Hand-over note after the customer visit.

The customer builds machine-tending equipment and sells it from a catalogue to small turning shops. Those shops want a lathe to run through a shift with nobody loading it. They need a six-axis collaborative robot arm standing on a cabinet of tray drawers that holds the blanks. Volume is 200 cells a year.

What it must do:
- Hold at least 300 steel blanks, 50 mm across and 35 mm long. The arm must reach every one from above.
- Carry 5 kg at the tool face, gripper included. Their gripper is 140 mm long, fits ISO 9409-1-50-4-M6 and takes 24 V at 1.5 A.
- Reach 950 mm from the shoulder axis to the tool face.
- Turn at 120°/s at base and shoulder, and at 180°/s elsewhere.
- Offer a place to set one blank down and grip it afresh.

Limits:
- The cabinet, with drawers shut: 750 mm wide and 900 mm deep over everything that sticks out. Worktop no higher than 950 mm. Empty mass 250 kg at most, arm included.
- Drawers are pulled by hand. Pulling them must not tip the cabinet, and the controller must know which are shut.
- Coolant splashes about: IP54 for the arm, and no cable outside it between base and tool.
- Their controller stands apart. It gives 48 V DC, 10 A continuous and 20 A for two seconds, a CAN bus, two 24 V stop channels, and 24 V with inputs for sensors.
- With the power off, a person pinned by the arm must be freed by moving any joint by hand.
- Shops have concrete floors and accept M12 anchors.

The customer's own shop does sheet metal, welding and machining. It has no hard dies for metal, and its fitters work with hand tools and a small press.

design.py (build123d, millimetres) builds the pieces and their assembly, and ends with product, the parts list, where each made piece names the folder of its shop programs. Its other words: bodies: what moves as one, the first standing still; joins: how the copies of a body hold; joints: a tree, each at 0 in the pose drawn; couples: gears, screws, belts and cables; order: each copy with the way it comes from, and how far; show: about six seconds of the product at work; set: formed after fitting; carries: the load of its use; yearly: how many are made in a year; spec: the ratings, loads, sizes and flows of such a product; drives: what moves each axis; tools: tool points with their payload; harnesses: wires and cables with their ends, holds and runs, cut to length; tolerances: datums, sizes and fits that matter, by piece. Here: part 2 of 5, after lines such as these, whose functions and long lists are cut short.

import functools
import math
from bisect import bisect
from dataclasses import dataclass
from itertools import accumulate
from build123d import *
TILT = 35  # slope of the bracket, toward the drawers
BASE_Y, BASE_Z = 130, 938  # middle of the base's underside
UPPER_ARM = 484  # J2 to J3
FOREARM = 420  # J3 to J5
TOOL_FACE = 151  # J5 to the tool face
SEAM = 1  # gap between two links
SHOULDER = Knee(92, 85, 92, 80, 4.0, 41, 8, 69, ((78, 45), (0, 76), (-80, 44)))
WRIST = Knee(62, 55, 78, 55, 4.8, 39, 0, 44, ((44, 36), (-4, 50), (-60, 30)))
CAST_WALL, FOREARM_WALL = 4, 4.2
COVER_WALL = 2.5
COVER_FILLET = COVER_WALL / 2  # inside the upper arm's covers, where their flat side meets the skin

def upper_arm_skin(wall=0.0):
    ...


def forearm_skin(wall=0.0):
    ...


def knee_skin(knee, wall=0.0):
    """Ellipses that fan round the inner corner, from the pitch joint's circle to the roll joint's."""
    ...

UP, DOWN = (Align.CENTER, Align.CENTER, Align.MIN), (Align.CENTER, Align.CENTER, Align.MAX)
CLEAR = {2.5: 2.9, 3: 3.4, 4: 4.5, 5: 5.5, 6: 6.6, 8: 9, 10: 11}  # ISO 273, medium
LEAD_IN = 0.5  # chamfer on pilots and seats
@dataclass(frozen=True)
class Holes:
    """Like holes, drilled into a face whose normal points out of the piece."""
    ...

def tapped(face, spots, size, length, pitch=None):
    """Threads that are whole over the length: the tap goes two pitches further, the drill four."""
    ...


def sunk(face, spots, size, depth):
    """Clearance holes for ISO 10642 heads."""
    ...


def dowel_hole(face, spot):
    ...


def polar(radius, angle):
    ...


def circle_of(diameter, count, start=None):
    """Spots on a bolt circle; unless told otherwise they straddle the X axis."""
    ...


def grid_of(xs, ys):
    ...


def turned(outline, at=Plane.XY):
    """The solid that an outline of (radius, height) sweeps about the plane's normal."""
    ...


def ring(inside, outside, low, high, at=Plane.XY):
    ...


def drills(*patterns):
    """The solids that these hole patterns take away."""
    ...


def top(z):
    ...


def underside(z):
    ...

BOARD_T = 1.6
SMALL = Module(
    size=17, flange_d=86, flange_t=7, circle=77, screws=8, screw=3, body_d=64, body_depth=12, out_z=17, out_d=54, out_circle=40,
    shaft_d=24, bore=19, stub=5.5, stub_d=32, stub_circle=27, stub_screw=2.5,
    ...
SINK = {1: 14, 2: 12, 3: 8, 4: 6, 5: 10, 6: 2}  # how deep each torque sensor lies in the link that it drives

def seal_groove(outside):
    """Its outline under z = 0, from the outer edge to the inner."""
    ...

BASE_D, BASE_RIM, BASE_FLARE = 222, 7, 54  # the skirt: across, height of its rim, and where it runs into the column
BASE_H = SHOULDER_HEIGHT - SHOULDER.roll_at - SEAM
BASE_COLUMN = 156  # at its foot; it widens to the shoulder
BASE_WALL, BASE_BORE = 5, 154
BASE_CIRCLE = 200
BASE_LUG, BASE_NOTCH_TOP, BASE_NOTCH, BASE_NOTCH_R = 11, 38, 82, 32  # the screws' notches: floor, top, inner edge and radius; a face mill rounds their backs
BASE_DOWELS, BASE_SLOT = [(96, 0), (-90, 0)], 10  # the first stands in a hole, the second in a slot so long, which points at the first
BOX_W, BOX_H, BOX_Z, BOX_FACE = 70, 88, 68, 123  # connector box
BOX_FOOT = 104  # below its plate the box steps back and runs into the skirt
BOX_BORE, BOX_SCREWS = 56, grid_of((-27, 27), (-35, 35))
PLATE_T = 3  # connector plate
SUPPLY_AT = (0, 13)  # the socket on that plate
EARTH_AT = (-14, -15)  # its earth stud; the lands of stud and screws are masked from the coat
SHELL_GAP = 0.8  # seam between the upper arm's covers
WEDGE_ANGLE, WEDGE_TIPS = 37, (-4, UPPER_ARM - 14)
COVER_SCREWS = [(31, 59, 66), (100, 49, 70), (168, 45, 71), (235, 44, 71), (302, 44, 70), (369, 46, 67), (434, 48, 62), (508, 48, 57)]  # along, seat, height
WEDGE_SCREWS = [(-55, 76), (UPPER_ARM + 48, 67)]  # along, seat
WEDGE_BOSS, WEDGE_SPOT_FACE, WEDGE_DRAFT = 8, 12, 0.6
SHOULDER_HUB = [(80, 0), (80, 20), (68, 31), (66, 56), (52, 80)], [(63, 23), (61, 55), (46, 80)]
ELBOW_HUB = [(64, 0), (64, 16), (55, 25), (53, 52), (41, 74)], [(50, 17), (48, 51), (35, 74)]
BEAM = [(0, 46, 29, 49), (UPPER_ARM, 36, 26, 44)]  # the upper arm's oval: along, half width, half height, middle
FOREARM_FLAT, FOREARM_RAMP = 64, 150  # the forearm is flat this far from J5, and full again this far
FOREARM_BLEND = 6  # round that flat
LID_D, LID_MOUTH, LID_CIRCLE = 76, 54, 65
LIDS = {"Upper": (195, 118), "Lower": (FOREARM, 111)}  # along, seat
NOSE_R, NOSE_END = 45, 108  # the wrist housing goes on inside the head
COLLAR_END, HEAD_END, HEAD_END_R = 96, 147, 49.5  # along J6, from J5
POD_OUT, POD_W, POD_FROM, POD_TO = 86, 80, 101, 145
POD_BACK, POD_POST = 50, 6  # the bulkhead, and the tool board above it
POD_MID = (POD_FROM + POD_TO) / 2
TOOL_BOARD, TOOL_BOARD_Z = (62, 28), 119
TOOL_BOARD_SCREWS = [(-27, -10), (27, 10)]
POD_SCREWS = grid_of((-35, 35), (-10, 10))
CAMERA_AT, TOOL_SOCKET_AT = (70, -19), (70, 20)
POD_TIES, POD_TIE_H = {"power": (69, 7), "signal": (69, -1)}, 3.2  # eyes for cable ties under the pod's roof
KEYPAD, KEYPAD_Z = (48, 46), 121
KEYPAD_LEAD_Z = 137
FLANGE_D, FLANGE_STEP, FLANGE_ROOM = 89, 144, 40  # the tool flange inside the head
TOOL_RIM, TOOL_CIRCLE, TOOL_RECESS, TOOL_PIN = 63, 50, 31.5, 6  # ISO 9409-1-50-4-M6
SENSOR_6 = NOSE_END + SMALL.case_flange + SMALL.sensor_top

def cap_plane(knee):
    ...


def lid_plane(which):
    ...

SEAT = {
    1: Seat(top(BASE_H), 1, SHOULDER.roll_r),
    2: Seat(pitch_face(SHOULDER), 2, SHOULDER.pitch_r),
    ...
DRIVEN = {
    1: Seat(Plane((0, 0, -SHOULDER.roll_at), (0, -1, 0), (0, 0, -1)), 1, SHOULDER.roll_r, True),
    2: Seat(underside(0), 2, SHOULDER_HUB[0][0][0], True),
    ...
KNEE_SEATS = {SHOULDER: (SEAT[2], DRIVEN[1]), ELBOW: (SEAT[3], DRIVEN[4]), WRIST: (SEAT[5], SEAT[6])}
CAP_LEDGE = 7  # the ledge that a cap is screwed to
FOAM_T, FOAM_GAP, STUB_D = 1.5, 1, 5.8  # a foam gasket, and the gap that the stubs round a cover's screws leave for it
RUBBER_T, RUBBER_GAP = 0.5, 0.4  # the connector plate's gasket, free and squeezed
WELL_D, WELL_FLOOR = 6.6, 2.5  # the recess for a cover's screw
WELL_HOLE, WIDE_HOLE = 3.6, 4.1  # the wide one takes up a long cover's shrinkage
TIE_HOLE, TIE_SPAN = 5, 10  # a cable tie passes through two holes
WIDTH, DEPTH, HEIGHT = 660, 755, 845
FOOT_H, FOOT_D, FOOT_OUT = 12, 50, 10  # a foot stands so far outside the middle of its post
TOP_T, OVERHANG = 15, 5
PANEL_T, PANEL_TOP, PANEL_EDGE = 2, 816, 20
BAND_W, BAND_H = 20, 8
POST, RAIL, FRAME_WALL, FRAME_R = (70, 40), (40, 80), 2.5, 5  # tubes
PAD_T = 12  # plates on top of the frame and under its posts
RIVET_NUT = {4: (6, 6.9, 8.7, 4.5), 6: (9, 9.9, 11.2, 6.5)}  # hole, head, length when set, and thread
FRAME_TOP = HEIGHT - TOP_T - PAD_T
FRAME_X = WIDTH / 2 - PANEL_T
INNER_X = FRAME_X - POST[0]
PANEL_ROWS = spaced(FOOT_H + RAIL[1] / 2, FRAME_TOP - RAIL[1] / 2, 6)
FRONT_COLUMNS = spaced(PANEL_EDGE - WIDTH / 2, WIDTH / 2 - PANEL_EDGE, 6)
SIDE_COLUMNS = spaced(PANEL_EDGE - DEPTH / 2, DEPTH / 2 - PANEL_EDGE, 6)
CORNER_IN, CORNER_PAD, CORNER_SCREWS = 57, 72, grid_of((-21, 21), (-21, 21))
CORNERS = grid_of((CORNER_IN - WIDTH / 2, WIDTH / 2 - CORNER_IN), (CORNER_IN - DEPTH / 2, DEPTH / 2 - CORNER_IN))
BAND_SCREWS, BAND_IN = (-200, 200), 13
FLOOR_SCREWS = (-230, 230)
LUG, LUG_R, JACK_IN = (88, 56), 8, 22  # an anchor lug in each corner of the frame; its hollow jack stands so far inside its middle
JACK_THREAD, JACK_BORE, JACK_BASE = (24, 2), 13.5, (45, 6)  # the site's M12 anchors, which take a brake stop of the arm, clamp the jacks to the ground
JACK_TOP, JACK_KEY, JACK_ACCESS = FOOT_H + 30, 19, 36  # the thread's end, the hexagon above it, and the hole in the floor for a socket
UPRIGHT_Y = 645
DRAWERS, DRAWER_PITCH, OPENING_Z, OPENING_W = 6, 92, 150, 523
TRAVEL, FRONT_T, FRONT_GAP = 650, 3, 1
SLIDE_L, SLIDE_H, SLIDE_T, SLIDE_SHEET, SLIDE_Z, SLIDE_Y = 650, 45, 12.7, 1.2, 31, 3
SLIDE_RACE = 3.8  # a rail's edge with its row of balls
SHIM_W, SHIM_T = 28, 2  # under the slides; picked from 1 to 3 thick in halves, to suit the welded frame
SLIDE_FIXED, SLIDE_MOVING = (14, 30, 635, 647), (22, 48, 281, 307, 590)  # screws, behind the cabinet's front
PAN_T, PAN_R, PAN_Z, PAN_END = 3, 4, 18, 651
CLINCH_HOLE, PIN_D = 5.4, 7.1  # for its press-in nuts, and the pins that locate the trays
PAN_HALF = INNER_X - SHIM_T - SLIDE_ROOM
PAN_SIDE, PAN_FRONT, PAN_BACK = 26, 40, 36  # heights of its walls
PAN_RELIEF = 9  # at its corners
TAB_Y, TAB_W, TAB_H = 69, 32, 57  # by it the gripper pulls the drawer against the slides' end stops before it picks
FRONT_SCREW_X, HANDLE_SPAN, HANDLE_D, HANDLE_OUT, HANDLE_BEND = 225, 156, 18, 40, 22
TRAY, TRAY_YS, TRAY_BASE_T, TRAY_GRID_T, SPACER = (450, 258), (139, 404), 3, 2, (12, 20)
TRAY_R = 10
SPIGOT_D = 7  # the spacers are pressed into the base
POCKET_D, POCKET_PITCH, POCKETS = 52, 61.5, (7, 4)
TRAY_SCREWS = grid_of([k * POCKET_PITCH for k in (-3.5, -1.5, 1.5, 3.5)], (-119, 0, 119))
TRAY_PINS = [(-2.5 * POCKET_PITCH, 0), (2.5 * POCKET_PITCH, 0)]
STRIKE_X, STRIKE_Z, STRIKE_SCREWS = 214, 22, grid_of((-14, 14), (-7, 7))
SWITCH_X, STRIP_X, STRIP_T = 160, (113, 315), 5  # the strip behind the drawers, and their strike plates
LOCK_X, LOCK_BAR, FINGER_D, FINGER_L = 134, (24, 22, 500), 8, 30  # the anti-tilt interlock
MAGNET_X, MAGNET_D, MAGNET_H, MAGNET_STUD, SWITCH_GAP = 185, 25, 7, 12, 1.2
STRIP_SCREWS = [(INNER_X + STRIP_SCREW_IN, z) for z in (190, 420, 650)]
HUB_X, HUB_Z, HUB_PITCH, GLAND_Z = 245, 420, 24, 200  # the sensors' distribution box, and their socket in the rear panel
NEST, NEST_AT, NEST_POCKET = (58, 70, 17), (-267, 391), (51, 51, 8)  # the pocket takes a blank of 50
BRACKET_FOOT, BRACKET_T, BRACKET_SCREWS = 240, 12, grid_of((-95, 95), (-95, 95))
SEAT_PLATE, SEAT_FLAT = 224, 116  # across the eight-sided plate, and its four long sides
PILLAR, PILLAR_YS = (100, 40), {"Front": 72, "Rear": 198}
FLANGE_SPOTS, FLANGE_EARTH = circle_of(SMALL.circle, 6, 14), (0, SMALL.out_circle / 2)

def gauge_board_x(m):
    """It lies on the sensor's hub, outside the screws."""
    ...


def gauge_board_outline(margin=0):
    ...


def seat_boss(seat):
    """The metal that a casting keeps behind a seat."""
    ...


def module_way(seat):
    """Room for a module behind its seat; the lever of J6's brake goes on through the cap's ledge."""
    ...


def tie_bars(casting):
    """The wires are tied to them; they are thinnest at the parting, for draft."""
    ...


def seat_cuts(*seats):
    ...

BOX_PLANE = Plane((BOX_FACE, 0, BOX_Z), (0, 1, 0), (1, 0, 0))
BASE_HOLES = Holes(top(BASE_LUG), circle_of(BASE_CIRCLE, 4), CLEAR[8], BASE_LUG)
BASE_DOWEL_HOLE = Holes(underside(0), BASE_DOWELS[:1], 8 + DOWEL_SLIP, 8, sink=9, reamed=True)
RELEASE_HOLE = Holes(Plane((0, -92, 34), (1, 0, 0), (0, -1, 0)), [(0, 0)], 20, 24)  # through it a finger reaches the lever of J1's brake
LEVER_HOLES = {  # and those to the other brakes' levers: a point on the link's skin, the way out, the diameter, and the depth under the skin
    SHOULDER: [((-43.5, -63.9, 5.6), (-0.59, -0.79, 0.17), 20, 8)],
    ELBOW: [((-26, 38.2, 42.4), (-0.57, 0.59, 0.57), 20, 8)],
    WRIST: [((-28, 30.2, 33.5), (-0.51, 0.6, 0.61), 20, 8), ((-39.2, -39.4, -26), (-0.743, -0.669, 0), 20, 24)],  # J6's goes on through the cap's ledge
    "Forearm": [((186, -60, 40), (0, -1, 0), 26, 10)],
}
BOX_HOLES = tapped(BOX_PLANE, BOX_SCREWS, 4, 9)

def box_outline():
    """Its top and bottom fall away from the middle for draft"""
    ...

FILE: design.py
def base_skin():
    with BuildPart() as skin:
        with BuildSketch(Plane.XZ):
            with BuildLine():
                r = BASE_COLUMN / 2
                Polyline((r, BASE_FLARE), (SHOULDER.roll_r, BASE_H), (0, BASE_H), (0, 0), (BASE_D / 2, 0), (BASE_D / 2, BASE_RIM - 3))
                TangentArc((BASE_D / 2, BASE_RIM - 3), (BASE_D / 2 - 2, BASE_RIM + 1), tangent=(0, 1))
                Spline((BASE_D / 2 - 2, BASE_RIM + 1), (r, BASE_FLARE), tangents=((-1, 0.7), (0, 1)))
            make_face()
        revolve(axis=Axis.Z)
        extrude(BOX_PLANE * box_outline(), amount=-60)
        extrude(Pos(BOX_FOOT - BOX_FACE, 0, BOX_H / 2 + 1 - BOX_Z) * (BOX_PLANE * box_outline()), amount=-40)
    return skin.part


def base_room():
    inner, seat = BASE_COLUMN / 2 - BASE_WALL, SEAT[1]
    ceiling = BASE_H - seat.depth - seat.m.seat_t
    with BuildPart() as room:
        add(turned([(0, -1), (BASE_BORE / 2, -1), (BASE_BORE / 2, 18), (inner, 38), (inner, ceiling - 3), (inner - 3, ceiling), (0, ceiling)]))
        add(ring(0, BOX_BORE, -60, 1, BOX_PLANE))
        add(tie_bars("Base"), mode=Mode.SUBTRACT)
    return room.part


def make_base():
    """The connector box looks along +X."""
    with BuildPart() as base:
        add(base_skin())
        add(base_room(), mode=Mode.SUBTRACT)
        with Locations(top(BASE_LUG)):
            with PolarLocations(BASE_NOTCH + BASE_NOTCH_R, 4, 45):
                Cylinder(BASE_NOTCH_R, BASE_NOTCH_TOP - BASE_LUG, align=UP, mode=Mode.SUBTRACT)
        add(seat_cuts(SEAT[1]), mode=Mode.SUBTRACT)
        add(drills(*SEAT[1].holes, BASE_HOLES, BASE_DOWEL_HOLE, BOX_HOLES, RELEASE_HOLE), mode=Mode.SUBTRACT)
        for over, depth, taper in ((0, BASE_DOWEL_HOLE.depth, 0), (2 * LEAD_IN, 2 * LEAD_IN, 45)):  # the slot and its lead-in
            with BuildSketch():
                with Locations(BASE_DOWELS[1]):
                    SlotOverall(BASE_SLOT + over, BASE_DOWEL_HOLE.d + over)
            extrude(amount=depth, taper=taper, mode=Mode.SUBTRACT)
    return base.part


def finger_holes(link):
    """They start 10 outside the skin."""
    return [Holes(Plane(spot, z_dir=out).offset(10), [(0, 0)], d, 10 + depth) for spot, out, d, depth in LEVER_HOLES[link]]


def make_release_plug(d):
    """Pulled out by its tab"""
    with BuildPart() as plug:
        Cone(d / 2 + 0.3, d / 2 + 0.6, 2 * BASE_WALL, align=UP)
        Box(3, 12, 2 * BASE_WALL + 8, align=UP)
    return plug.part


EARTH_HOLE = Holes(top(PLATE_T), [EARTH_AT], 4, PLATE_T, reamed=True)


def make_connector_plate():
    with BuildPart() as plate:
        extrude(box_outline(), amount=PLATE_T)
        add(drills(Holes(top(PLATE_T), BOX_SCREWS, CLEAR[4], PLATE_T), Holes(top(PLATE_T), [SUPPLY_AT], 20.4, PLATE_T), EARTH_HOLE), mode=Mode.SUBTRACT)
    return plate.part


def make_connector_gasket():
    with BuildPart() as gasket:
        extrude(box_outline(), amount=RUBBER_T)
        Hole(BOX_BORE / 2)
        with Locations(*BOX_SCREWS):
            Hole(CLEAR[4] / 2)
    return gasket.part


def beyond(plane):
    """All that lies in front of a plane."""
    return ring(0, 600, 0, 200, plane)


def cap_holes(knee):
    return tapped(cap_plane(knee), [(along, side * across) for along, across in knee.cap_screws for side in (1, -1)], 3, 5.5)


def knee_outside(knee):
    with BuildPart() as body:
        add(knee_skin(knee))
        if knee is WRIST:
            add(ring(0, 2 * NOSE_R, -NOSE_END, 2 - knee.roll_at))
    return body.part


def knee_room(knee):
    with BuildPart() as room:
        add(knee_skin(knee, CAST_WALL))
        add(beyond(cap_plane(knee).offset(-CAP_LEDGE)), mode=Mode.SUBTRACT)
        add(ring(0, 2 * knee.mouth_r, -CAP_LEDGE - 2, 1, cap_plane(knee)))
        if knee is WRIST:
            add(beyond(underside(CAST_WALL + 2 - knee.roll_at)), mode=Mode.SUBTRACT)
        for seat in KNEE_SEATS[knee]:
            add(seat_boss(seat), mode=Mode.SUBTRACT)
        for seat in KNEE_SEATS[knee]:
            if not seat.driven:
                add(module_way(seat))
    return room.part


def make_housing(knee):
    seats = KNEE_SEATS[knee]
    with BuildPart() as housing:
        add(knee_outside(knee))
        add(beyond(cap_plane(knee)), mode=Mode.SUBTRACT)
        add(knee_room(knee), mode=Mode.SUBTRACT)
        add(seat_cuts(*seats), mode=Mode.SUBTRACT)
        add(drills(*seats[0].holes, *seats[1].holes, cap_holes(knee), *finger_holes(knee)), mode=Mode.SUBTRACT)
    return housing.part


def hub_planes():
    return (SHOULDER_HUB, Plane.XY), (ELBOW_HUB, Plane((UPPER_ARM, 0, 0)))


def beam(wall=0):
    with BuildPart() as oval:
        for x, wide, high, middle in BEAM:
            with BuildSketch(Plane((x, 0, middle), (0, 1, 0), (1, 0, 0))):
                Ellipse(wide - wall, high - wall)
        loft()
    return oval.part


def beam_z(x, side, inward):
    """The height of a point so far inside the oval's top (side 1) or underside (-1)."""
    high, middle = (a + (b - a) * x / UPPER_ARM for a, b in zip(BEAM[0][2:], BEAM[1][2:]))
    return middle + side * (high - inward)


def cover_seats(side):
    return [Plane((x, side * y, z), (0, 0, 1), (0, side, 0)) for x, y, z in COVER_SCREWS]


def wedge_seat(end):
    x, z = WEDGE_SCREWS[end]
    return Plane((x, 0, z))


TOOLING_HOLES = Holes(top(80), [(UPPER_ARM / 2 + x, 0) for x in (-100, 100)], CLEAR[6], 65)  # hold the casting on the mill


def upper_arm_threads():
    return [tapped(face, [(0, 0)], 3, 6) for face in (*cover_seats(1), *cover_seats(-1), wedge_seat(0), wedge_seat(1))]


def upper_arm_outside():
    with BuildPart() as body:
        add(beam())
        for (outside, _), at in hub_planes():
            add(turned([(0, 0), *outside, (0, outside[-1][1])], at))
        add([turned([(0, 0), (4.5, 0), (6, -abs(face.origin.Y)), (0, -abs(face.origin.Y))], face) for face in (*cover_seats(1), *cover_seats(-1))])
        add([ring(0, WEDGE_BOSS, -20, 0, wedge_seat(end)) for end in (0, 1)])
    return body.part


def upper_arm_room():
    with BuildPart() as room:
        add(beam(CAST_WALL))
        for (_, inside), at in hub_planes():
            r, z = inside[-1]
            add(turned([(0, inside[0][1]), *inside, (r, z + 1), (0, z + 1)], at))
        add([ring(0, WEDGE_BOSS, -10, 0, wedge_seat(end)) for end in (0, 1)], mode=Mode.SUBTRACT)
        add(tie_bars("Upper arm"), mode=Mode.SUBTRACT)
    return room.part


def make_upper_arm():
    """The body under the covers: two hubs and an oval tube"""
    with BuildPart() as arm:
        add(upper_arm_outside())
        add(upper_arm_room(), mode=Mode.SUBTRACT)
        add(seat_cuts(DRIVEN[2], DRIVEN[3]), mode=Mode.SUBTRACT)
        add([ring(0, WEDGE_SPOT_FACE, 0, 10, wedge_seat(end)) for end in (0, 1)], mode=Mode.SUBTRACT)
        add(drills(*DRIVEN[2].holes, *DRIVEN[3].holes, TOOLING_HOLES, *upper_arm_threads()), mode=Mode.SUBTRACT)
    return arm.part


def wrist_scoop(wall=0):
    """What the forearm gives up so that the wrist can swing; it has draft to both sides."""
    flat, reach = WRIST.pitch_at + 2 * SEAM + wall, 80
    with BuildPart() as scoop:
        for y in (-reach, 0, reach):
            lift = abs(y) * math.tan(math.radians(1.5))
            with BuildSketch(Plane((FOREARM, y, flat + lift), (1, 0, 0), (0, -1, 0))):
                with BuildLine():
                    Polyline((-FOREARM_RAMP, -30), (-FOREARM_RAMP, -70), (reach, -70), (reach, 0), (-FOREARM_FLAT, 0))
                    TangentArc((-FOREARM_FLAT, 0), (-FOREARM_RAMP, -30), tangent=(-1, 0))
                make_face()
        loft(ruled=True)
    return scoop.part


def lid_holes(which):
    return tapped(lid_plane(which), circle_of(LID_CIRCLE, 3), 3, CAP_LEDGE)


def forearm_outside():
    with BuildPart() as body:
        add(forearm_skin())
        add(wrist_scoop(), mode=Mode.SUBTRACT)
        creases = body.edges().filter_by(GeomType.BSPLINE).filter_by(lambda edge: (edge @ 0.5).X > FOREARM - FOREARM_RAMP)
        fillet(creases.sort_by(Axis.Z)[:4], FOREARM_BLEND)
        add(ring(0, 2 * DRIVEN[5].face_r, -6, 0, DRIVEN[5].face))
    return body.part


def forearm_room():
    with BuildPart() as room:
        add(forearm_skin(FOREARM_WALL))
        add(wrist_scoop(CAST_WALL + 1), mode=Mode.SUBTRACT)
        add([seat_boss(SEAT[4]), seat_boss(DRIVEN[5])], mode=Mode.SUBTRACT)
        add([ring(0, LID_D + 2 * CAST_WALL, -CAP_LEDGE, 40, lid_plane(which)) for which in LIDS], mode=Mode.SUBTRACT)
        add([ring(0, LID_MOUTH, -CAP_LEDGE - 1, 1, lid_plane(which)) for which in LIDS])
        add(tie_bars("Forearm"), mode=Mode.SUBTRACT)
    return room.part


def make_forearm():
    with BuildPart() as arm:
        add(forearm_outside())
        add([ring(0, LID_D, 0, 40, lid_plane(which)) for which in LIDS], mode=Mode.SUBTRACT)
        add(forearm_room(), mode=Mode.SUBTRACT)
        add(seat_cuts(SEAT[4], DRIVEN[5]), mode=Mode.SUBTRACT)
        add(drills(*SEAT[4].holes, *DRIVEN[5].holes, *map(lid_holes, LIDS), *finger_holes("Forearm")), mode=Mode.SUBTRACT)
    return arm.part


# ================================================================ covers
def flared(radius, low, seat):
    """A round that widens away from a screw's seat, for draft."""
    return seat.location * Solid.make_loft([Wire.make_circle(radius + grow, top(low + rise)) for grow, rise in ((0, 0), (0.45, 15), (1, 30))])


def well_boss(seat):
    """The wall round a screw's recess, standing on its seat."""
    return flared(WELL_D / 2 + 1.6, 0, seat)


def wells(seats, bore=WELL_HOLE):
    """Each screw's recess and hole."""
    hole = bore / 2
    return [flared(WELL_D / 2, WELL_FLOOR, seat) + turned([(0, -0.2), (hole, -0.2), (hole + 0.1, WELL_FLOOR + 1), (0, WELL_FLOOR + 1)], seat) for seat in seats]


def stubs(seats):
    """They pass through a foam gasket, so that each screw clamps solid material."""
    return [turned([(0, 0), (STUB_D / 2 - 0.1, 0), (STUB_D / 2, FOAM_GAP + 0.1), (0, FOAM_GAP + 0.1)], seat) for seat in seats]


def foam_gasket(band, spots, eye):
    """Closed-cell EPDM, drawn unsqueezed"""
    with BuildPart() as gasket:
        extrude(band, amount=FOAM_T, dir=(0, 0, 1))
        with Locations(*spots):
            Cylinder(eye / 2, FOAM_T, align=UP)
            Hole(STUB_D / 2)
    return gasket.part


def cap_seats(knee):
    return [Plane((x, y, 0)) for x, y in cap_holes(knee).spots]


def dome(knee, wall=0.0, above=FOAM_GAP):
    """The part of a knee that lies beyond the cap's seat, with that seat on z = 0."""
    with BuildPart() as crown:
        add(cap_plane(knee).location.inverse() * knee_skin(knee, wall))
        add(beyond(top(above)), mode=Mode.INTERSECT)
    return crown.part


def cap_room(knee):
    with BuildPart() as room:
        add(dome(knee, COVER_WALL, -1))
        add([well_boss(seat.offset(-2)) for seat in cap_seats(knee)], mode=Mode.SUBTRACT)
    return room.part


def make_cap(knee):
    with BuildPart() as cap:
        add(dome(knee))
        add(cap_room(knee), mode=Mode.SUBTRACT)
        add(stubs(cap_seats(knee)))
        add(wells(cap_seats(knee)), mode=Mode.SUBTRACT)
        add([cap_plane(knee).location.inverse() * tool for tool in drills(*finger_holes(knee))], mode=Mode.SUBTRACT)
    return cap.part


def make_cap_gasket(knee):
    """Arcs that follow the cap's seat, half a millimetre inside its edge."""
    edge = dome(knee, above=0).faces().filter_by(GeomType.PLANE)[0].outer_wire()
    rim = [spot - spot.normalized() * 0.5 for spot in edge.positions([k / 28 for k in range(28)])]
    with BuildSketch() as band:
        with BuildLine():
            for k in range(0, len(rim), 2):
                ThreePointArc(rim[k - 1], rim[k], rim[k + 1])
        make_face()
        offset(amount=-5, mode=Mode.SUBTRACT)
    return foam_gasket(band.sketch, cap_holes(knee).spots, STUB_D + 3.6)


def prism(outline):
    with BuildPart() as block:
        with BuildSketch(top(-120)):
            with BuildLine():
                Polyline(*outline, close=True)
            make_face()
        extrude(amount=280, dir=(0, 0, 1))
    return block.part


def past_parting(side):
    """All that lies beyond a long cover's rim."""
    run, rise = polar(220, WEDGE_ANGLE)
    (first, last), rim = WEDGE_TIPS, SHELL_GAP / 2
    return prism([(x, side * y) for x, y in ((first - run, rim + rise), (first, rim), (last, rim), (last + run, rim + rise), (last + run, -150), (first - run, -150))])


def under_upper_arm(wall=0):
    """The covers are flat toward the joints, with draft from their seam"""
    with BuildPart() as block:
        with BuildSketch(Plane.YZ.offset(-150)):
            Polygon((0, wall), (-120, wall + 2.5), (-120, -120), (120, -120), (120, wall + 2.5), align=None)
        extrude(amount=UPPER_ARM + 300)
    return block.part


@functools.cache
def upper_arm_hull(wall=0.0):
    with BuildPart() as hull:
        add(upper_arm_skin(wall))
        add(under_upper_arm(wall), mode=Mode.SUBTRACT)
    return hull.part


def hub_openings(low=-5, high=8):
    return [ring(0, 2 * outside[0][0] + 2, low, high, at) for (outside, _), at in hub_planes()]


def flat_side_corners(hull, end):
    """The edges in which a hull's flat side meets its skin: 0 at the shoulder, 1 at the elbow."""
    flats = hull.faces().filter_by(GeomType.PLANE).filter_by(lambda face: face.normal_at().Z < -0.9)
    return flats.edges().filter_by(GeomType.BSPLINE).filter_by(lambda edge: ((edge @ 0.5).X > UPPER_ARM / 2) == end)


def long_cover_room(side):
    with BuildPart() as room:
        add(upper_arm_hull(COVER_WALL))
        fillet(flat_side_corners(room, 0) + flat_side_corners(room, 1), COVER_FILLET)
        add([well_boss(seat) for seat in cover_seats(side)], mode=Mode.SUBTRACT)
        add(hub_openings())
    return room.part


def make_long_cover(side):
    with BuildPart() as cover:
        add(upper_arm_hull())
        add(past_parting(side), mode=Mode.SUBTRACT)
        add(long_cover_room(side), mode=Mode.SUBTRACT)
        add(wells(cover_seats(side), WIDE_HOLE), mode=Mode.SUBTRACT)
    return cover.part


def wedge_corners(end):
    """The wedge between the long covers, from its tip: 0 at the shoulder, 1 at the elbow."""
    way = 1 if end else -1
    (run, rise), tip = polar(220, WEDGE_ANGLE), WEDGE_TIPS[end] + way * SHELL_GAP
    return [(tip, 0), (tip + way * run, rise), (tip + way * run, -rise)]


def end_cover_hull(end, wall=0.0):
    """Its flat side rises toward the dome for draft"""
    hinge = Axis((WEDGE_SCREWS[end][0], 0, 0), (0, -1 if end else 1, 0))
    with BuildPart() as hull:
        add(upper_arm_skin(wall))
        add(under_upper_arm(wall).rotate(hinge, WEDGE_DRAFT), mode=Mode.SUBTRACT)
    return hull.part


def end_cover_room(end):
    """The screw's boss runs on into the dome, so that the core can leave"""
    r, way = WELL_D / 2 + 1.6, 1 if end else -1
    with BuildPart() as room:
        add(end_cover_hull(end, COVER_WALL))
        fillet(flat_side_corners(room, end), COVER_FILLET)
        with BuildSketch(wedge_seat(end).rotated((0, way * WEDGE_DRAFT, 0))) as boss:
            Polygon((-r * way, -r), (20 * way, -r - 1), (20 * way, r + 1), (-r * way, r), align=None)
            fillet(boss.vertices(), r - 1)
        extrude(amount=20, dir=(0, 0, 1), mode=Mode.SUBTRACT)
        add(hub_openings()[end])
    return room.part


def make_end_cover(end):
    with BuildPart() as cover:
        add(end_cover_hull(end))
        add(prism(wedge_corners(end)), mode=Mode.INTERSECT)
        add(end_cover_room(end), mode=Mode.SUBTRACT)
        add(wells([wedge_seat(end)]), mode=Mode.SUBTRACT)
    return cover.part


def make_forearm_lid(which):
    seat, screws = lid_plane(which), [Plane(place) for place in lid_holes(which).places()]
    with BuildPart() as lid:
        add(forearm_skin())
        add(ring(0, LID_D - SHELL_GAP, FOAM_GAP, 40, seat), mode=Mode.INTERSECT)
        add(turned([(0, 0), (LID_MOUTH / 2, 0), (LID_MOUTH / 2, 10), (14, 15), (0, 17)], seat), mode=Mode.SUBTRACT)
        add(stubs(screws))
        add(wells(screws), mode=Mode.SUBTRACT)
    return lid.part


def make_lid_gasket():
    with BuildSketch() as band:
        Circle((LID_D - SHELL_GAP) / 2)
        Circle(LID_MOUTH / 2 + 1, mode=Mode.SUBTRACT)
    return foam_gasket(band.sketch, lid_holes("Upper").spots, STUB_D + 2)


def make_hub_plug(mouth):
    """Its flange lies on z = 0, and its bead snaps under the mouth's edge."""
    r = mouth / 2
    with BuildPart() as plug:
        add(turned([(0, 1.5), (r + 2.5, 1.5), (r + 2.5, 0), (r + 0.3, 0), (r + 1.6, -2.5), (r - 1, -5), (r - 2, -5), (r - 2, 0), (0, 0)]))
    return plug.part


def make_stopper():
    """Shuts a tooling hole of the upper arm"""
    with BuildPart() as stopper:
        Cone(TOOLING_HOLES.d / 2 + 0.3, TOOLING_HOLES.d / 2 + 0.5, CAST_WALL)
    return stopper.part


# ================================================================ head
FLANGE_FLOOR = SENSOR_6 + 6.5  # of the room for the hub screws and wires
FLANGE_SLOT = 8  # lets the wires out to the pod
FLANGE_SCREWS = Holes(top(FLANGE_STEP), FLANGE_SPOTS, CLEAR[3], FLANGE_STEP - SENSOR_6)
FLANGE_HEADS = Holes(top(FLANGE_STEP), FLANGE_SCREWS.spots, 6.5, 4)
HEAD_THREADS = tapped(top(FLANGE_STEP), circle_of(SMALL.circle, 3, 44), 3, 5)
TOOL_THREADS = tapped(top(TOOL_FACE), circle_of(TOOL_CIRCLE, 4), 6, 8)  # blind
FLANGE_LOBES = Holes(underside(SENSOR_6), circle_of(32, 4, 0), 26, FLANGE_FLOOR - SENSOR_6)  # they widen the room between those threads
GAUGE_ROOM = 1  # round the gauge board
RIM_RING, RIM_RING_Z, RIM_GROOVE = (60, 2), 145.7, (60.5, 2.6)  # the O-ring between rim and shell; its groove's floor and width
SHELL_BORE, SHELL_LEAD_IN = TOOL_RIM + 0.6, 0.7
SCREW_RING = (4, 1)  # an O-ring round each of the shell's screws
SCREW_RING_SEATS = Holes(top(FLANGE_STEP), HEAD_THREADS.spots, 6, 0.8)
FLANGE_DOWEL = dowel_hole(underside(SENSOR_6), SMALL.rim_dowel)
TOOL_PIN_HOLE = Holes(top(TOOL_FACE), [(-TOOL_CIRCLE / 2, 0)], TOOL_PIN, 6, reamed=True)
POD_FACE = Plane((POD_OUT - COVER_WALL, 0, POD_MID), (0, 1, 0), (1, 0, 0))
TOOL_BOARD_PLANE = Plane((POD_BACK + POD_POST, 0, TOOL_BOARD_Z), (0, 1, 0), (1, 0, 0))


def flange_outlines():
    """The tool flange's outside from the tool face, its recess for the tool, and its hollow toward the sensor."""
    c, back, rim, pilot = LEAD_IN, SENSOR_6 - SINK[6], (TOOL_RIM - 0.02) / 2, SMALL.sensor_d / 2
    outside = [(rim - c, TOOL_FACE), (rim, TOOL_FACE - c), (rim, FLANGE_STEP), (FLANGE_D / 2, FLANGE_STEP), (FLANGE_D / 2, back)]
    recess = [(TOOL_RECESS / 2 + c, TOOL_FACE), (TOOL_RECESS / 2, TOOL_FACE - c), (TOOL_RECESS / 2, TOOL_FACE - 6), (0, TOOL_FACE - 6)]
    hollow = [(pilot + 0.3, back), (pilot, back + 0.3), (pilot, SENSOR_6), (SMALL.case_d / 2, SENSOR_6), (SMALL.case_d / 2, SENSOR_6 + 1.5), (FLANGE_ROOM / 2, SENSOR_6 + 1.5), (FLANGE_ROOM / 2, FLANGE_FLOOR), (0, FLANGE_FLOOR)]
    return outside, recess, hollow


def make_tool_flange():
    outside, recess, hollow = flange_outlines()
    with BuildPart() as flange:
        add(turned(recess[::-1] + outside + hollow))
        add(ring(RIM_GROOVE[0], TOOL_RIM + 1, -RIM_GROOVE[1] / 2, RIM_GROOVE[1] / 2, top(RIM_RING_Z)), mode=Mode.SUBTRACT)
        for lobe in drills(FLANGE_LOBES):
            add(lobe, mode=Mode.SUBTRACT)
        extrude(Pos(gauge_board_x(SMALL), 0, SENSOR_6) * gauge_board_outline(GAUGE_ROOM), amount=FLANGE_LOBES.depth, mode=Mode.SUBTRACT)
        with Locations((FLANGE_D / 2 - 10, 0, FLANGE_FLOOR)):
            Box(24, FLANGE_SLOT, 12, align=DOWN, mode=Mode.SUBTRACT)
        add(drills(FLANGE_SCREWS, HEAD_THREADS, TOOL_THREADS, TOOL_PIN_HOLE, FLANGE_DOWEL), mode=Mode.SUBTRACT)
        add(drills(FLANGE_HEADS, SCREW_RING_SEATS), mode=Mode.SUBTRACT)
    return flange.part


def make_o_ring(bore, cord):
    with BuildPart() as o_ring:
        Torus((bore + cord) / 2, cord / 2)
    return o_ring.part


def head_cone(grow=0.0, end=HEAD_END):
    return turned([(0, COLLAR_END), (WRIST.roll_r + grow, COLLAR_END), (HEAD_END_R + grow, end), (0, end)])


def keypad_patch(margin=0.0):
    with BuildPart() as patch:
        with BuildSketch(Plane((-30, 0, KEYPAD_Z), (0, 1, 0), (-1, 0, 0))):
            RectangleRounded(KEYPAD[0] + 2 * margin, KEYPAD[1] + 2 * margin, 3 + margin)
        extrude(amount=40)
    return patch.part


def pod_outline(wall=0.0):
    with BuildSketch() as outline:
        RectangleRounded(POD_W - 2 * wall, POD_TO - POD_FROM - 2 * wall, 7 - wall)
    return outline.sketch

def make_head_shell():
    with BuildPart() as head:
        add(head_cone())
        fillet(head.edges().sort_by(Axis.Z)[-1], 3)
        add(head_cone(1.5) & keypad_patch(1.5))
        extrude(POD_FACE * pod_outline(), amount=-54)
        add(keypad_patch(0.2) - head_cone(0.3), mode=Mode.SUBTRACT)
        add(head_cone(-COVER_WALL, FLANGE_STEP) - beyond(Plane.YZ.offset(POD_BACK)), mode=Mode.SUBTRACT)
        add(ring(0, SHELL_BORE, COLLAR_END, HEAD_END), mode=Mode.SUBTRACT)
        with Locations((0, 0, FLANGE_STEP)):
            Cone(SHELL_BORE / 2 + SHELL_LEAD_IN, SHELL_BORE / 2, SHELL_LEAD_IN, align=UP, mode=Mode.SUBTRACT)
        room = POD_OUT - POD_BACK - 2 * COVER_WALL
        extrude(POD_FACE * pod_outline(COVER_WALL), amount=-room, mode=Mode.SUBTRACT)
        with Locations(POD_FACE):
            with Locations(*POD_SCREWS):
                Cylinder(3.2, room, align=DOWN)
                Hole(1.1, 9)
        with Locations(TOOL_BOARD_PLANE):
            with Locations(*TOOL_BOARD_SCREWS):
                Cylinder(3.2, POD_POST - 1, align=DOWN)
                Hole(1.1, 9)
        with Locations((POD_BACK, 0, POD_TO - COVER_WALL)):  # the wires' way into the pod
            Box(12, 22, 8, align=DOWN, mode=Mode.SUBTRACT)
        with Locations(Plane((-45, 0, KEYPAD_LEAD_Z), z_dir=(-1, 0, 0))):  # and the keypad's
            Cylinder(2.5, 12, align=UP, mode=Mode.SUBTRACT)
        with Locations(top(POD_TO - COVER_WALL)), Locations(*POD_TIES.values()):
            Box(7, 3, POD_TIE_H, align=DOWN)
            Box(3.6, 3, POD_TIE_H / 2, align=DOWN, mode=Mode.SUBTRACT)
        add(drills(sunk(top(HEAD_END), HEAD_THREADS.spots, 3, HEAD_END - FLANGE_STEP)), mode=Mode.SUBTRACT)
        add(drills(Holes(top(POD_TO), [CAMERA_AT], 10.4, COVER_WALL), Holes(top(POD_TO), [TOOL_SOCKET_AT], 8.3, COVER_WALL)), mode=Mode.SUBTRACT)
    return head.part


def make_pod_lid():
    with BuildPart() as lid:
        extrude(top(FOAM_GAP) * pod_outline(), amount=COVER_WALL)
        fillet(lid.faces().sort_by(Axis.Z)[-1].edges(), 1.5)
        add(stubs(Plane((x, y, 0)) for x, y in POD_SCREWS))
        with Locations(*POD_SCREWS):
            Hole(CLEAR[3] / 2)
    return lid.part


def make_pod_gasket():
    with BuildSketch() as band:
        add(pod_outline())
        add(pod_outline(4), mode=Mode.SUBTRACT)
    return foam_gasket(band.sketch, POD_SCREWS, STUB_D + 3.6)


HEAD_SEAL_D = 103


def make_head_collar():
    start, bore, r = WRIST.roll_at + SEAM, NOSE_R + 2, WRIST.roll_r
    with BuildPart() as collar:
        add(ring(2 * bore, 2 * r, start, COLLAR_END))
        add(ring(2 * bore, 2 * (r - COVER_WALL) - 1, COLLAR_END, COLLAR_END + 2.5) - beyond(Plane.YZ.offset(POD_BACK - 0.3)))
        add(turned(seal_groove(HEAD_SEAL_D), underside(start)), mode=Mode.SUBTRACT)
    return collar.part


def make_keypad():
    with BuildPart() as pad:
        add(head_cone(1.3) & keypad_patch())
        for z in (-10, 10):
            add(head_cone(1.9) & ring(0, 13, 30, 70, Plane((0, 0, KEYPAD_Z + z), z_dir=(-1, 0, 0))))
        add(head_cone(0.3), mode=Mode.SUBTRACT)
    return pad.part


def make_tool_board():
    with BuildPart() as board:
        with BuildSketch():
            Rectangle(*TOOL_BOARD)
            with Locations(*TOOL_BOARD_SCREWS):
                Circle(1.6, mode=Mode.SUBTRACT)
        extrude(amount=BOARD_T)
    return board.part


def make_camera():
    with BuildPart() as camera:
        Box(14, 14, 8, align=DOWN)
        Cylinder(5, COVER_WALL, align=UP)
        with Locations((0, 0, COVER_WALL)):
            Cone(2, 4, 1.5, align=DOWN, mode=Mode.SUBTRACT)
    return camera.part


def make_panel_socket(size, inside, outside):
    """A round socket whose hexagon bears on z = 0."""
    with BuildPart() as socket:
        with BuildSketch():
            RegularPolygon(size / 2 + 2, 6, major_radius=False)
        extrude(amount=2)
        Cylinder(size / 2, inside, align=DOWN)
        Cylinder(size / 2 + 1, outside, align=UP)
        with Locations((0, 0, outside)):
            with PolarLocations(size / 4, 8):
                Hole(0.4, 4)
    return socket.part


HOOD, HOOD_FOOT = (34, 48, 62), 20  # the controller's plug: across, along, high; and its socket's height
SUPPLY_CABLE_D, CABLE_TAG = 11, 0.25  # the tag sits this share of the way along
SUPPLY_CABLE = [(0, -24, 72), (0, -34, 81), (0, -49, 99), (0, -56, 126), (0, -48, 157)]  # from the plug's middle


def make_supply_socket():
    with BuildPart() as socket:
        with BuildSketch():
            RectangleRounded(*HOOD[:2], 5)
        extrude(amount=HOOD_FOOT)
        with BuildSketch(top(HOOD_FOOT)):
            RectangleRounded(HOOD[0] - 8, HOOD[1] - 8, 2)
        extrude(amount=10)
        Cylinder(10, 9, align=DOWN)
    return socket.part


def make_supply_plug():
    """The hood with its slanted gland, and the first stretch of the controller's cable, which is drawn stiff"""
    with BuildPart() as plug:
        with BuildSketch(top(HOOD_FOOT)):
            RectangleRounded(*HOOD[:2], 5)
        extrude(amount=HOOD[2] - HOOD_FOOT)
        fillet(plug.faces().sort_by(Axis.Z)[-1].edges(), 4)
        gland = Plane(SUPPLY_CABLE[0], z_dir=(0, -4, 3))
        with BuildLine() as way:
            cable = Spline(*SUPPLY_CABLE, tangents=(gland.z_dir, (0, 0.5, 0.9)))
        with BuildSketch(gland):
            Circle(SUPPLY_CABLE_D / 2)
        sweep(path=way.line)
        add(turned([(0, -26), (10, -26), (10, 3), (7, 9), (0, 9)], gland))
        with BuildSketch(gland):  # the gland's nut
            RegularPolygon(11, 6, major_radius=False)
        extrude(amount=-6)
        with BuildSketch(Plane(cable @ CABLE_TAG, (1, 0, 0), cable % CABLE_TAG)):  # the cable's tag
            Circle(SUPPLY_CABLE_D / 2 + 0.8)
            Rectangle(5, SUPPLY_CABLE_D + 2, align=(Align.CENTER, Align.MAX))
        extrude(amount=2.5, both=True)
        with Locations((0, 4 - HOOD[1] / 2, HOOD_FOOT + 16)):  # the latch
            Cylinder(5, HOOD[0] + 4, rotation=(0, 90, 0))
        with BuildSketch(top(HOOD_FOOT)):
            RectangleRounded(HOOD[0] - 8, HOOD[1] - 8, 2)
        extrude(amount=10, mode=Mode.SUBTRACT)
    return plug.part


# ================================================================ cabinet frame
def box_tube(section, low, high, holes=()):
    """A length of rectangular tube along Z."""
    with BuildPart() as tube:
        with BuildSketch(top(low)):
            RectangleRounded(*section, FRAME_R)
            RectangleRounded(section[0] - 2 * FRAME_WALL, section[1] - 2 * FRAME_WALL, FRAME_R - FRAME_WALL, mode=Mode.SUBTRACT)
        extrude(amount=high - low)
        if holes:
            add(drills(*holes), mode=Mode.SUBTRACT)
    return tube.part


def nut_holes(section, way, spots, size):
    """Holes for flush rivet nuts in the wall of a tube that looks this way; the spots are (across, along) in the tube's own axes."""
    x, y = way
    face = Plane((x * section[0] / 2, y * section[1] / 2, 0), (-y, x, 0), (x, y, 0))
    hole, head, *_ = RIVET_NUT[size]
    return Holes(face, [((x - y) * across, along) for across, along in spots], hole, FRAME_WALL + 0.5, sink=head)


SLIDE_HEIGHTS = [OPENING_Z + SLIDE_Z + k * DRAWER_PITCH for k in range(DRAWERS)]
POST_Y = PANEL_T + POST[1] / 2
POST_X = INNER_X + POST[0] / 2
RAIL_X = FRAME_X - RAIL[0] / 2
LUG_X, LUG_Y = FRAME_X - RAIL[0] - LUG[0] / 2, DEPTH / 2 - PANEL_T - POST[1] - LUG[1] / 2  # from the cabinet's middle
JACKS = grid_of((JACK_IN - LUG_X, LUG_X - JACK_IN), (-LUG_Y, LUG_Y))


def post_cut(side, end):
    """Section, ends and holes of a post. side: -1 left, 1 right; end: -1 front, 1 rear."""
    holes = [nut_holes(POST, (side, 0), grid_of([end * (POST_Y - PANEL_EDGE)], PANEL_ROWS), 6), nut_holes(POST, (0, end), grid_of([side * (FRONT_COLUMNS[-1] - POST_X)], PANEL_ROWS), 6)]
    if end < 0:
        holes.append(nut_holes(POST, (-side, 0), grid_of([y - POST_Y for y in SLIDE_FIXED[:2]], SLIDE_HEIGHTS), 4))
    return POST, FOOT_H + PAD_T, FRAME_TOP, holes


def upright_cut(side):
    """The right one also carries the sensor strip."""
    holes = [nut_holes(POST, (-side, 0), grid_of([y - UPRIGHT_Y for y in SLIDE_FIXED[2:]], SLIDE_HEIGHTS), 4)]
    if side > 0:
        holes.append(nut_holes(POST, (0, 1), [(x - POST_X, z) for x, z in STRIP_SCREWS], 6))
    return POST, FOOT_H + RAIL[1], FRAME_TOP - RAIL[1], holes


def rail_cut(along_side, upper):
    """A rail's outer wall looks along +X and its top along +Y."""
    half, columns = (DEPTH / 2 - PANEL_T - POST[1], SIDE_COLUMNS) if along_side else (INNER_X, FRONT_COLUMNS)
    holes = [nut_holes(RAIL, (1, 0), grid_of([0], columns[1:-1]), 6)]
    if upper:
        holes.append(nut_holes(RAIL, (0, 1), grid_of([RAIL[0] / 2 + PANEL_T - BAND_IN], BAND_SCREWS), 4))
    elif not along_side:
        holes.append(nut_holes(RAIL, (0, 1), grid_of([0], FLOOR_SCREWS), 4))
    return RAIL, -half, half, holes


def bearer_cut():
    return RAIL, RAIL[0] - FRAME_X, FRAME_X - RAIL[0], []


def make_post(side, end):
    return box_tube(*post_cut(side, end))


def make_slide_upright(side):
    return box_tube(*upright_cut(side))


def make_rail(along_side, upper):
    return box_tube(*rail_cut(along_side, upper))


def make_bearer():
    return box_tube(*bearer_cut())


def plate(length, width, thickness, corner, *holes):
    """A rectangular plate that lies on z = 0."""
    with BuildPart() as blank:
        with BuildSketch():
            RectangleRounded(length, width, corner)
        extrude(amount=thickness)
        add(drills(*holes), mode=Mode.SUBTRACT)
    return blank.part


def through(thickness, spots, d):
    return Holes(top(thickness), spots, d, thickness)


SOLE_THREAD = tapped(top(PAD_T), [(FOOT_OUT, 0)], 12, PAD_T)
LUG_THREAD = tapped(top(PAD_T), [(-JACK_IN, 0)], JACK_THREAD[0], PAD_T, JACK_THREAD[1])
CORNER_THREADS = tapped(top(PAD_T), CORNER_SCREWS, 8, PAD_T)
BRACKET_PAD_THREADS = tapped(top(PAD_T), [(0, y) for _, y in BRACKET_SCREWS[::2]], 10, PAD_T)


def make_sole_plate():
    return plate(*POST, PAD_T, FRAME_R, SOLE_THREAD)


def make_anchor_lug():
    return plate(*LUG, PAD_T, LUG_R, LUG_THREAD)


def make_corner_pad():
    return plate(CORNER_PAD, CORNER_PAD, PAD_T, FRAME_R, CORNER_THREADS)


def make_bracket_pad():
    return plate(RAIL[0], BRACKET_FOOT - 24, PAD_T, FRAME_R, BRACKET_PAD_THREADS)


def make_floor():
    rails = (POST_Y - DEPTH / 2, DEPTH / 2 - POST_Y)
    return plate(2 * INNER_X - 4, DEPTH - 16, PANEL_T, 3, through(PANEL_T, grid_of(FLOOR_SCREWS, rails), 5.5), through(PANEL_T, JACKS, JACK_ACCESS))


def make_slide_shim():
    """One strip serves a post's six slides; its Y is the cabinet's z"""
    with BuildPart() as shim:
        with BuildSketch():
            with Locations((0, sum(SLIDE_HEIGHTS) / DRAWERS)):
                RectangleRounded(SHIM_W, (DRAWERS - 1) * DRAWER_PITCH + SLIDE_H, 2)
            with Locations(*grid_of([0], SLIDE_HEIGHTS)):
                SlotCenterToCenter(SLIDE_FIXED[1] - SLIDE_FIXED[0], 5, mode=Mode.SUBTRACT)
        extrude(amount=SHIM_T)
    return shim.part


# ================================================================ cabinet outside
TOP_HOLES = sunk(top(TOP_T), [(x + u, y + v) for x, y in CORNERS for u, v in CORNER_SCREWS], 8, TOP_T)
NEST_SCREWS = [(0, -15), (0, 15)]  # in its floor
NEST_THREADS = tapped(top(TOP_T), [(NEST_AT[0] + x, NEST_AT[1] + y - DEPTH / 2) for x, y in NEST_SCREWS], 5, TOP_T)
BAND_HOLES = sunk(top(BAND_H / 2), grid_of(BAND_SCREWS, [BAND_IN - BAND_W / 2]), 4, BAND_H)
PANEL_MID = (FOOT_H + PANEL_TOP) / 2


def make_top_plate():
    bracket = through(TOP_T, [(x, y + BASE_Y - DEPTH / 2) for x, y in BRACKET_SCREWS], 14)
    return plate(WIDTH + 2 * OVERHANG, DEPTH + 2 * OVERHANG, TOP_T, 3, TOP_HOLES, NEST_THREADS, bracket)


def make_band(length):
    """A mitred strip; its long edge looks along -Y."""
    with BuildPart() as band:
        with BuildSketch(top(-BAND_H / 2)):
            Trapezoid(length, BAND_W, 45)
        extrude(amount=BAND_H)
        add(drills(BAND_HOLES), mode=Mode.SUBTRACT)
    return band.part


def panel_screws(columns):
    return [(x, z - PANEL_MID) for z in PANEL_ROWS for x in columns if z in PANEL_ROWS[::5] or x in columns[::5]]


def make_side_panel():
    return plate(DEPTH - 2 * PANEL_T - 0.6, PANEL_TOP - FOOT_H, PANEL_T, 1, through(PANEL_T, panel_screws(SIDE_COLUMNS), 7.5))


def make_rear_panel():
    return plate(WIDTH, PANEL_TOP - FOOT_H, PANEL_T, 1, through(PANEL_T, panel_screws(FRONT_COLUMNS), 7.5), through(PANEL_T, [(-HUB_X, GLAND_Z - PANEL_MID)], 12.3))


def make_front_panel():
    with BuildPart() as panel:
        add(plate(WIDTH, PANEL_TOP - FOOT_H, PANEL_T, 1, through(PANEL_T, panel_screws(FRONT_COLUMNS), 7.5)))
        with BuildSketch():
            with Locations((0, OPENING_Z + DRAWERS * DRAWER_PITCH / 2 - PANEL_MID)):
                RectangleRounded(OPENING_W, DRAWERS * DRAWER_PITCH + 2 * FRONT_GAP, 1)
        extrude(amount=PANEL_T, mode=Mode.SUBTRACT)
    return panel.part


NEST_HOLES = [Holes(top(NEST[2]), NEST_SCREWS, CLEAR[5], NEST[2]), Holes(top(NEST[2]), NEST_SCREWS, 10, NEST_POCKET[2] + 5.5)]
NEST_GAP = 12  # lets a finger reach the blank


def make_regrip_nest():
    with BuildPart() as nest:
        Box(*NEST, align=UP)
        with BuildSketch(top(NEST[2])):
            RectangleRounded(*NEST_POCKET[:2], 6)
            Rectangle(NEST[0], NEST_GAP, align=(Align.MIN, Align.CENTER))
        extrude(amount=-NEST_POCKET[2], mode=Mode.SUBTRACT)
        for holes in NEST_HOLES:
            add(drills(holes), mode=Mode.SUBTRACT)
    return nest.part


# ================================================================ bracket
SEAT_THREADS = tapped(top(BRACKET_T), circle_of(BASE_CIRCLE, 4), 8, BRACKET_T)
SEAT_DOWELS = Holes(top(BRACKET_T), [(-y, x) for x, y in BASE_DOWELS], 8, BRACKET_T, reamed=True)


def make_bracket_foot():
    return plate(BRACKET_FOOT, BRACKET_FOOT, BRACKET_T, 3, through(BRACKET_T, BRACKET_SCREWS, 12))


def pillar_height(which):
    slope = math.radians(TILT)
    return BASE_Z - BRACKET_T / math.cos(slope) + (PILLAR_YS[which] - BASE_Y) * math.tan(slope) - HEIGHT - BRACKET_T


def make_pillar(which):
    (wide, thick), middle = PILLAR, pillar_height(which)
    rise = thick / 2 * math.tan(math.radians(TILT))
    with BuildPart() as pillar:
        with BuildSketch(Plane.YZ):
            Polygon((-thick / 2, 0), (thick / 2, 0), (thick / 2, middle + rise), (-thick / 2, middle - rise), align=None)
        extrude(amount=wide / 2, both=True)
    return pillar.part


def make_sloping_plate():
    a, b = SEAT_PLATE / 2, SEAT_FLAT / 2
    with BuildPart() as seat:
        with BuildSketch():
            Polygon((a, b), (b, a), (-b, a), (-a, b), (-a, -b), (-b, -a), (b, -a), (a, -b), align=None)
        extrude(amount=BRACKET_T)
        add(drills(SEAT_THREADS, SEAT_DOWELS), mode=Mode.SUBTRACT)
    return seat.part


# ================================================================ drawers: drawn shut, the pan's underside on z = 0
HANDLE_Z = DRAWER_PITCH / 2 - PAN_Z
FRONT_SPOTS, HANDLE_SPOTS = grid_of((-FRONT_SCREW_X, FRONT_SCREW_X), [0]), grid_of((-HANDLE_SPAN / 2, HANDLE_SPAN / 2), [0])
PAN_FACE = Plane((0, PANEL_T, HANDLE_Z), (1, 0, 0), (0, -1, 0))
PAN_REAR = Plane((STRIKE_X, PAN_END, STRIKE_Z), (1, 0, 0), (0, 1, 0))
PAN_SIDE_HOLES = [Holes(Plane((side * PAN_HALF, 0, SLIDE_Z - PAN_Z), (0, 1, 0), (side, 0, 0)), grid_of(SLIDE_MOVING, [0]), CLINCH_HOLE, PAN_T) for side in (-1, 1)]
PAN_PIN_HOLES = Holes(top(PAN_T), [(x, y + middle) for middle in TRAY_YS for x, y in TRAY_PINS], PIN_D, PAN_T)
PAN_HOLES = [*PAN_SIDE_HOLES, PAN_PIN_HOLES, Holes(PAN_FACE, FRONT_SPOTS, CLEAR[5], PAN_T), Holes(PAN_FACE, HANDLE_SPOTS, 7, PAN_T), Holes(PAN_REAR, STRIKE_SCREWS, CLEAR[4], PAN_T)]
TAB_R, TAB_HOLE, TAB_HOLE_Z = 4, 6, TAB_H - 8


def pan_wall(length, height, at):
    """A wall with its bend; at lies under the middle of its outer face, with X pointing out."""
    outer = PAN_R + PAN_T
    with BuildPart() as wall:
        with BuildSketch(Plane.XZ):
            with BuildLine():
                CenterArc((-outer, outer), outer, -90, 90)
                Polyline((0, outer), (0, height), (-PAN_T, height), (-PAN_T, outer))
                CenterArc((-outer, outer), PAN_R, -90, 90)
                Line((-outer, 0), (-outer, PAN_T))
            make_face()
        extrude(amount=length / 2, both=True)
    return at * wall.part


def make_drawer_pan():
    bend, middle, length = PAN_R + PAN_T, (PANEL_T + PAN_END) / 2, PAN_END - PANEL_T
    with BuildPart() as pan:
        with BuildSketch():
            with Locations((0, middle)):
                Rectangle(2 * (PAN_HALF - bend), length - 2 * PAN_RELIEF)
                Rectangle(2 * (PAN_HALF - PAN_RELIEF), length - 2 * bend)
        extrude(amount=PAN_T)
        for side in (-1, 1):
            add(pan_wall(length - 2 * PAN_RELIEF, PAN_SIDE, Pos(side * PAN_HALF, middle) * Rot(0, 0, 90 - 90 * side)))
        add(pan_wall(2 * (PAN_HALF - PAN_RELIEF), PAN_FRONT, Pos(0, PANEL_T) * Rot(0, 0, -90)))
        add(pan_wall(2 * (PAN_HALF - PAN_RELIEF), PAN_BACK, Pos(0, PAN_END) * Rot(0, 0, 90)))
        with BuildSketch(Plane.YZ.offset(PAN_HALF)) as tab:
            with Locations((TAB_Y, PAN_SIDE)):
                Rectangle(TAB_W, TAB_H - PAN_SIDE, align=(Align.CENTER, Align.MIN))
            fillet(tab.vertices().group_by(Axis.Y)[-1], TAB_R)
            with Locations((TAB_Y, TAB_HOLE_Z)):
                Circle(TAB_HOLE / 2, mode=Mode.SUBTRACT)
        extrude(amount=-PAN_T)
        add(drills(*PAN_HOLES), mode=Mode.SUBTRACT)
    return pan.part


def make_drawer_front():
    return plate(OPENING_W - 4 * FRONT_GAP, DRAWER_PITCH - 2 * FRONT_GAP, FRONT_T, 1, through(FRONT_T, FRONT_SPOTS, 6), through(FRONT_T, HANDLE_SPOTS, 7))


FINGER_AT = (LOCK_X - STRIKE_X, 0)
STRIKE_THREADS = tapped(top(STRIP_T), [*STRIKE_SCREWS, FINGER_AT], 4, STRIP_T)


def make_strike_plate():
    """Steel for the magnet to hold and the sensor to see; it carries the interlock's finger"""
    with BuildPart() as strike:
        with BuildSketch():
            with Locations((-34, 0)):
                RectangleRounded(114, 27, 2)
        extrude(amount=STRIP_T)
        add(drills(STRIKE_THREADS), mode=Mode.SUBTRACT)
    return strike.part


SPIGOT_HOLES = Holes(top(TRAY_BASE_T), TRAY_SCREWS, SPIGOT_D, TRAY_BASE_T, reamed=True)
SPACER_THREAD = Holes(top(SPACER[1]), [(0, 0)], 5, 14)


def make_tray_base():
    return plate(*TRAY, TRAY_BASE_T, TRAY_R, SPIGOT_HOLES, through(TRAY_BASE_T, TRAY_PINS, PIN_D + 0.5))


def make_tray_grid():
    with BuildPart() as grid:
        add(plate(*TRAY, TRAY_GRID_T, TRAY_R, through(TRAY_GRID_T, TRAY_SCREWS, CLEAR[5])))
        with GridLocations(POCKET_PITCH, POCKET_PITCH, *POCKETS):
            Hole(POCKET_D / 2)
    return grid.part


STRIKE_HEIGHTS = [OPENING_Z + PAN_Z + STRIKE_Z + k * DRAWER_PITCH for k in range(DRAWERS)]
MAGNET_THREADS = tapped(top(STRIP_T), grid_of([MAGNET_X], STRIKE_HEIGHTS), 4, STRIP_T)
SWITCH_THREADS = tapped(top(STRIP_T), grid_of([SWITCH_X], STRIKE_HEIGHTS), 12, STRIP_T, 1)
DAMPER_THREADS = tapped(top(STRIP_T), grid_of([STRIKE_X], STRIKE_HEIGHTS), 12, STRIP_T, 1)
HUB_SCREWS = [(0, -96), (0, 96)]
LOCK_SCREWS = grid_of([0], (-2 * DRAWER_PITCH, 0, 2 * DRAWER_PITCH))
HUB_THREADS = tapped(top(STRIP_T), [(x, HUB_Z + z) for x, spots in ((HUB_X, HUB_SCREWS), (LOCK_X, LOCK_SCREWS)) for _, z in spots], 4, STRIP_T)
FINGER_HOLES = through(STRIP_T, grid_of([LOCK_X], STRIKE_HEIGHTS), FINGER_D + 6)
STRIP_TIES = {"lowest": (198, 268), "low": (182, 335), "high": (185, 512), "highest": (215, 595), "trunk": (240, 272)}  # for the longer cables
STRIP_TIE_HOLES = through(STRIP_T, [(x + side * TIE_SPAN / 2, z) for x, z in STRIP_TIES.values() for side in (-1, 1)], TIE_HOLE)


def make_sensor_strip():
    """Its X and Y are the cabinet's x and z"""
    with BuildPart() as strip:
        with BuildSketch():
            with Locations((sum(STRIP_X) / 2, HUB_Z)):
                RectangleRounded(STRIP_X[1] - STRIP_X[0], (DRAWERS - 0.5) * DRAWER_PITCH, 4)
        extrude(amount=STRIP_T)
        add(drills(MAGNET_THREADS, SWITCH_THREADS, DAMPER_THREADS, HUB_THREADS, FINGER_HOLES, STRIP_TIE_HOLES, through(STRIP_T, STRIP_SCREWS, CLEAR[6])), mode=Mode.SUBTRACT)
    return strip.part


# ================================================================ bought pieces of the cabinet
def slide_channel(height, web, lip, holes, access):
    """One rail of a slide along X; its back looks toward the cabinet on z = 0. Balls, end stops and detent aren't drawn"""
    with BuildPart() as rail:
        with BuildSketch(Plane.YZ.offset(SLIDE_Y)):
            with Locations((0, (web + lip) / 2)):
                Rectangle(height, abs(lip - web))
            with Locations((0, (web + lip) / 2 + math.copysign(SLIDE_SHEET, lip - web))):
                Rectangle(height - 2 * SLIDE_RACE + 0.1, abs(lip - web), mode=Mode.SUBTRACT)
        extrude(amount=SLIDE_L)
        for spots, d in ((holes, CLEAR[4]), (access, 6)):
            if spots:
                with Locations(*grid_of(spots, [0])):
                    Hole(d / 2)
    return rail.part


def make_slide_cabinet_rail():
    return slide_channel(SLIDE_H, 0, SLIDE_T - 1.8, SLIDE_FIXED, ())


def make_slide_middle_rail():
    return slide_channel(SLIDE_H - 2 * SLIDE_RACE, 3.8, SLIDE_T - 1.4, (), (255, 314))


def make_slide_drawer_rail():
    return slide_channel(SLIDE_H - 4 * SLIDE_RACE, SLIDE_T, 5.4, SLIDE_MOVING, ())


HANDLE_THREADS = Holes(underside(0), HANDLE_SPOTS, 6, 13)


def make_handle():
    with BuildPart() as handle:
        with BuildLine(Plane.XZ) as way:
            FilletPolyline((-HANDLE_SPAN / 2, 0), (-HANDLE_SPAN / 2, HANDLE_OUT), (HANDLE_SPAN / 2, HANDLE_OUT), (HANDLE_SPAN / 2, 0), radius=HANDLE_BEND)
        with BuildSketch():
            with Locations(HANDLE_SPOTS[0]):
                Circle(HANDLE_D / 2)
        sweep(path=way.line)
        add(drills(HANDLE_THREADS), mode=Mode.SUBTRACT)
    return handle.part


def make_foot():
    """A spanner on its hexagon levels the cabinet."""
    with BuildPart() as foot:
        Cylinder(FOOT_D / 2, FOOT_H - 5, align=UP)
        chamfer(foot.edges().sort_by(Axis.Z)[-1], 2)
        with BuildSketch():
            RegularPolygon(9.5, 6, major_radius=False)
        extrude(amount=FOOT_H)
        Cylinder(6, FOOT_H + 30, align=UP)
    return foot.part


def make_anchor_jack():
    """Screwed down to the ground when the cabinet stands level, so that the anchor's preload passes through no rail and no foot"""
    with BuildPart() as jack:
        Cylinder(JACK_BASE[0] / 2, JACK_BASE[1], align=UP)
        Cylinder(JACK_THREAD[0] / 2, JACK_TOP, align=UP)
        with BuildSketch(top(JACK_TOP)):
            RegularPolygon(JACK_KEY / 2, 6, major_radius=False)
        extrude(amount=10)
        Hole(JACK_BORE / 2)
    return jack.part


def make_tray_spacer():
    """The spigot's knurl, 0.3 over its hole, isn't drawn"""
    with BuildPart() as spacer:
        Cylinder(SPACER[0] / 2, SPACER[1], align=UP)
        Cylinder(SPIGOT_D / 2, TRAY_BASE_T - 0.4, align=DOWN)
        chamfer(spacer.edges().sort_by(Axis.Z)[0], 0.3)
        add(drills(SPACER_THREAD), mode=Mode.SUBTRACT)
    return spacer.part


STRIKE_GAP = UPRIGHT_Y + POST[1] / 2 - PAN_END - STRIP_T  # from a shut drawer's strike plate to the strip


def make_pot_magnet():
    """By its stud it is screwed out until it meets the shut drawer, and locked with a nut."""
    with BuildPart() as magnet:
        Cylinder(MAGNET_D / 2, MAGNET_H, align=UP)
        Cylinder(2, MAGNET_STUD, align=DOWN)
    return magnet.part
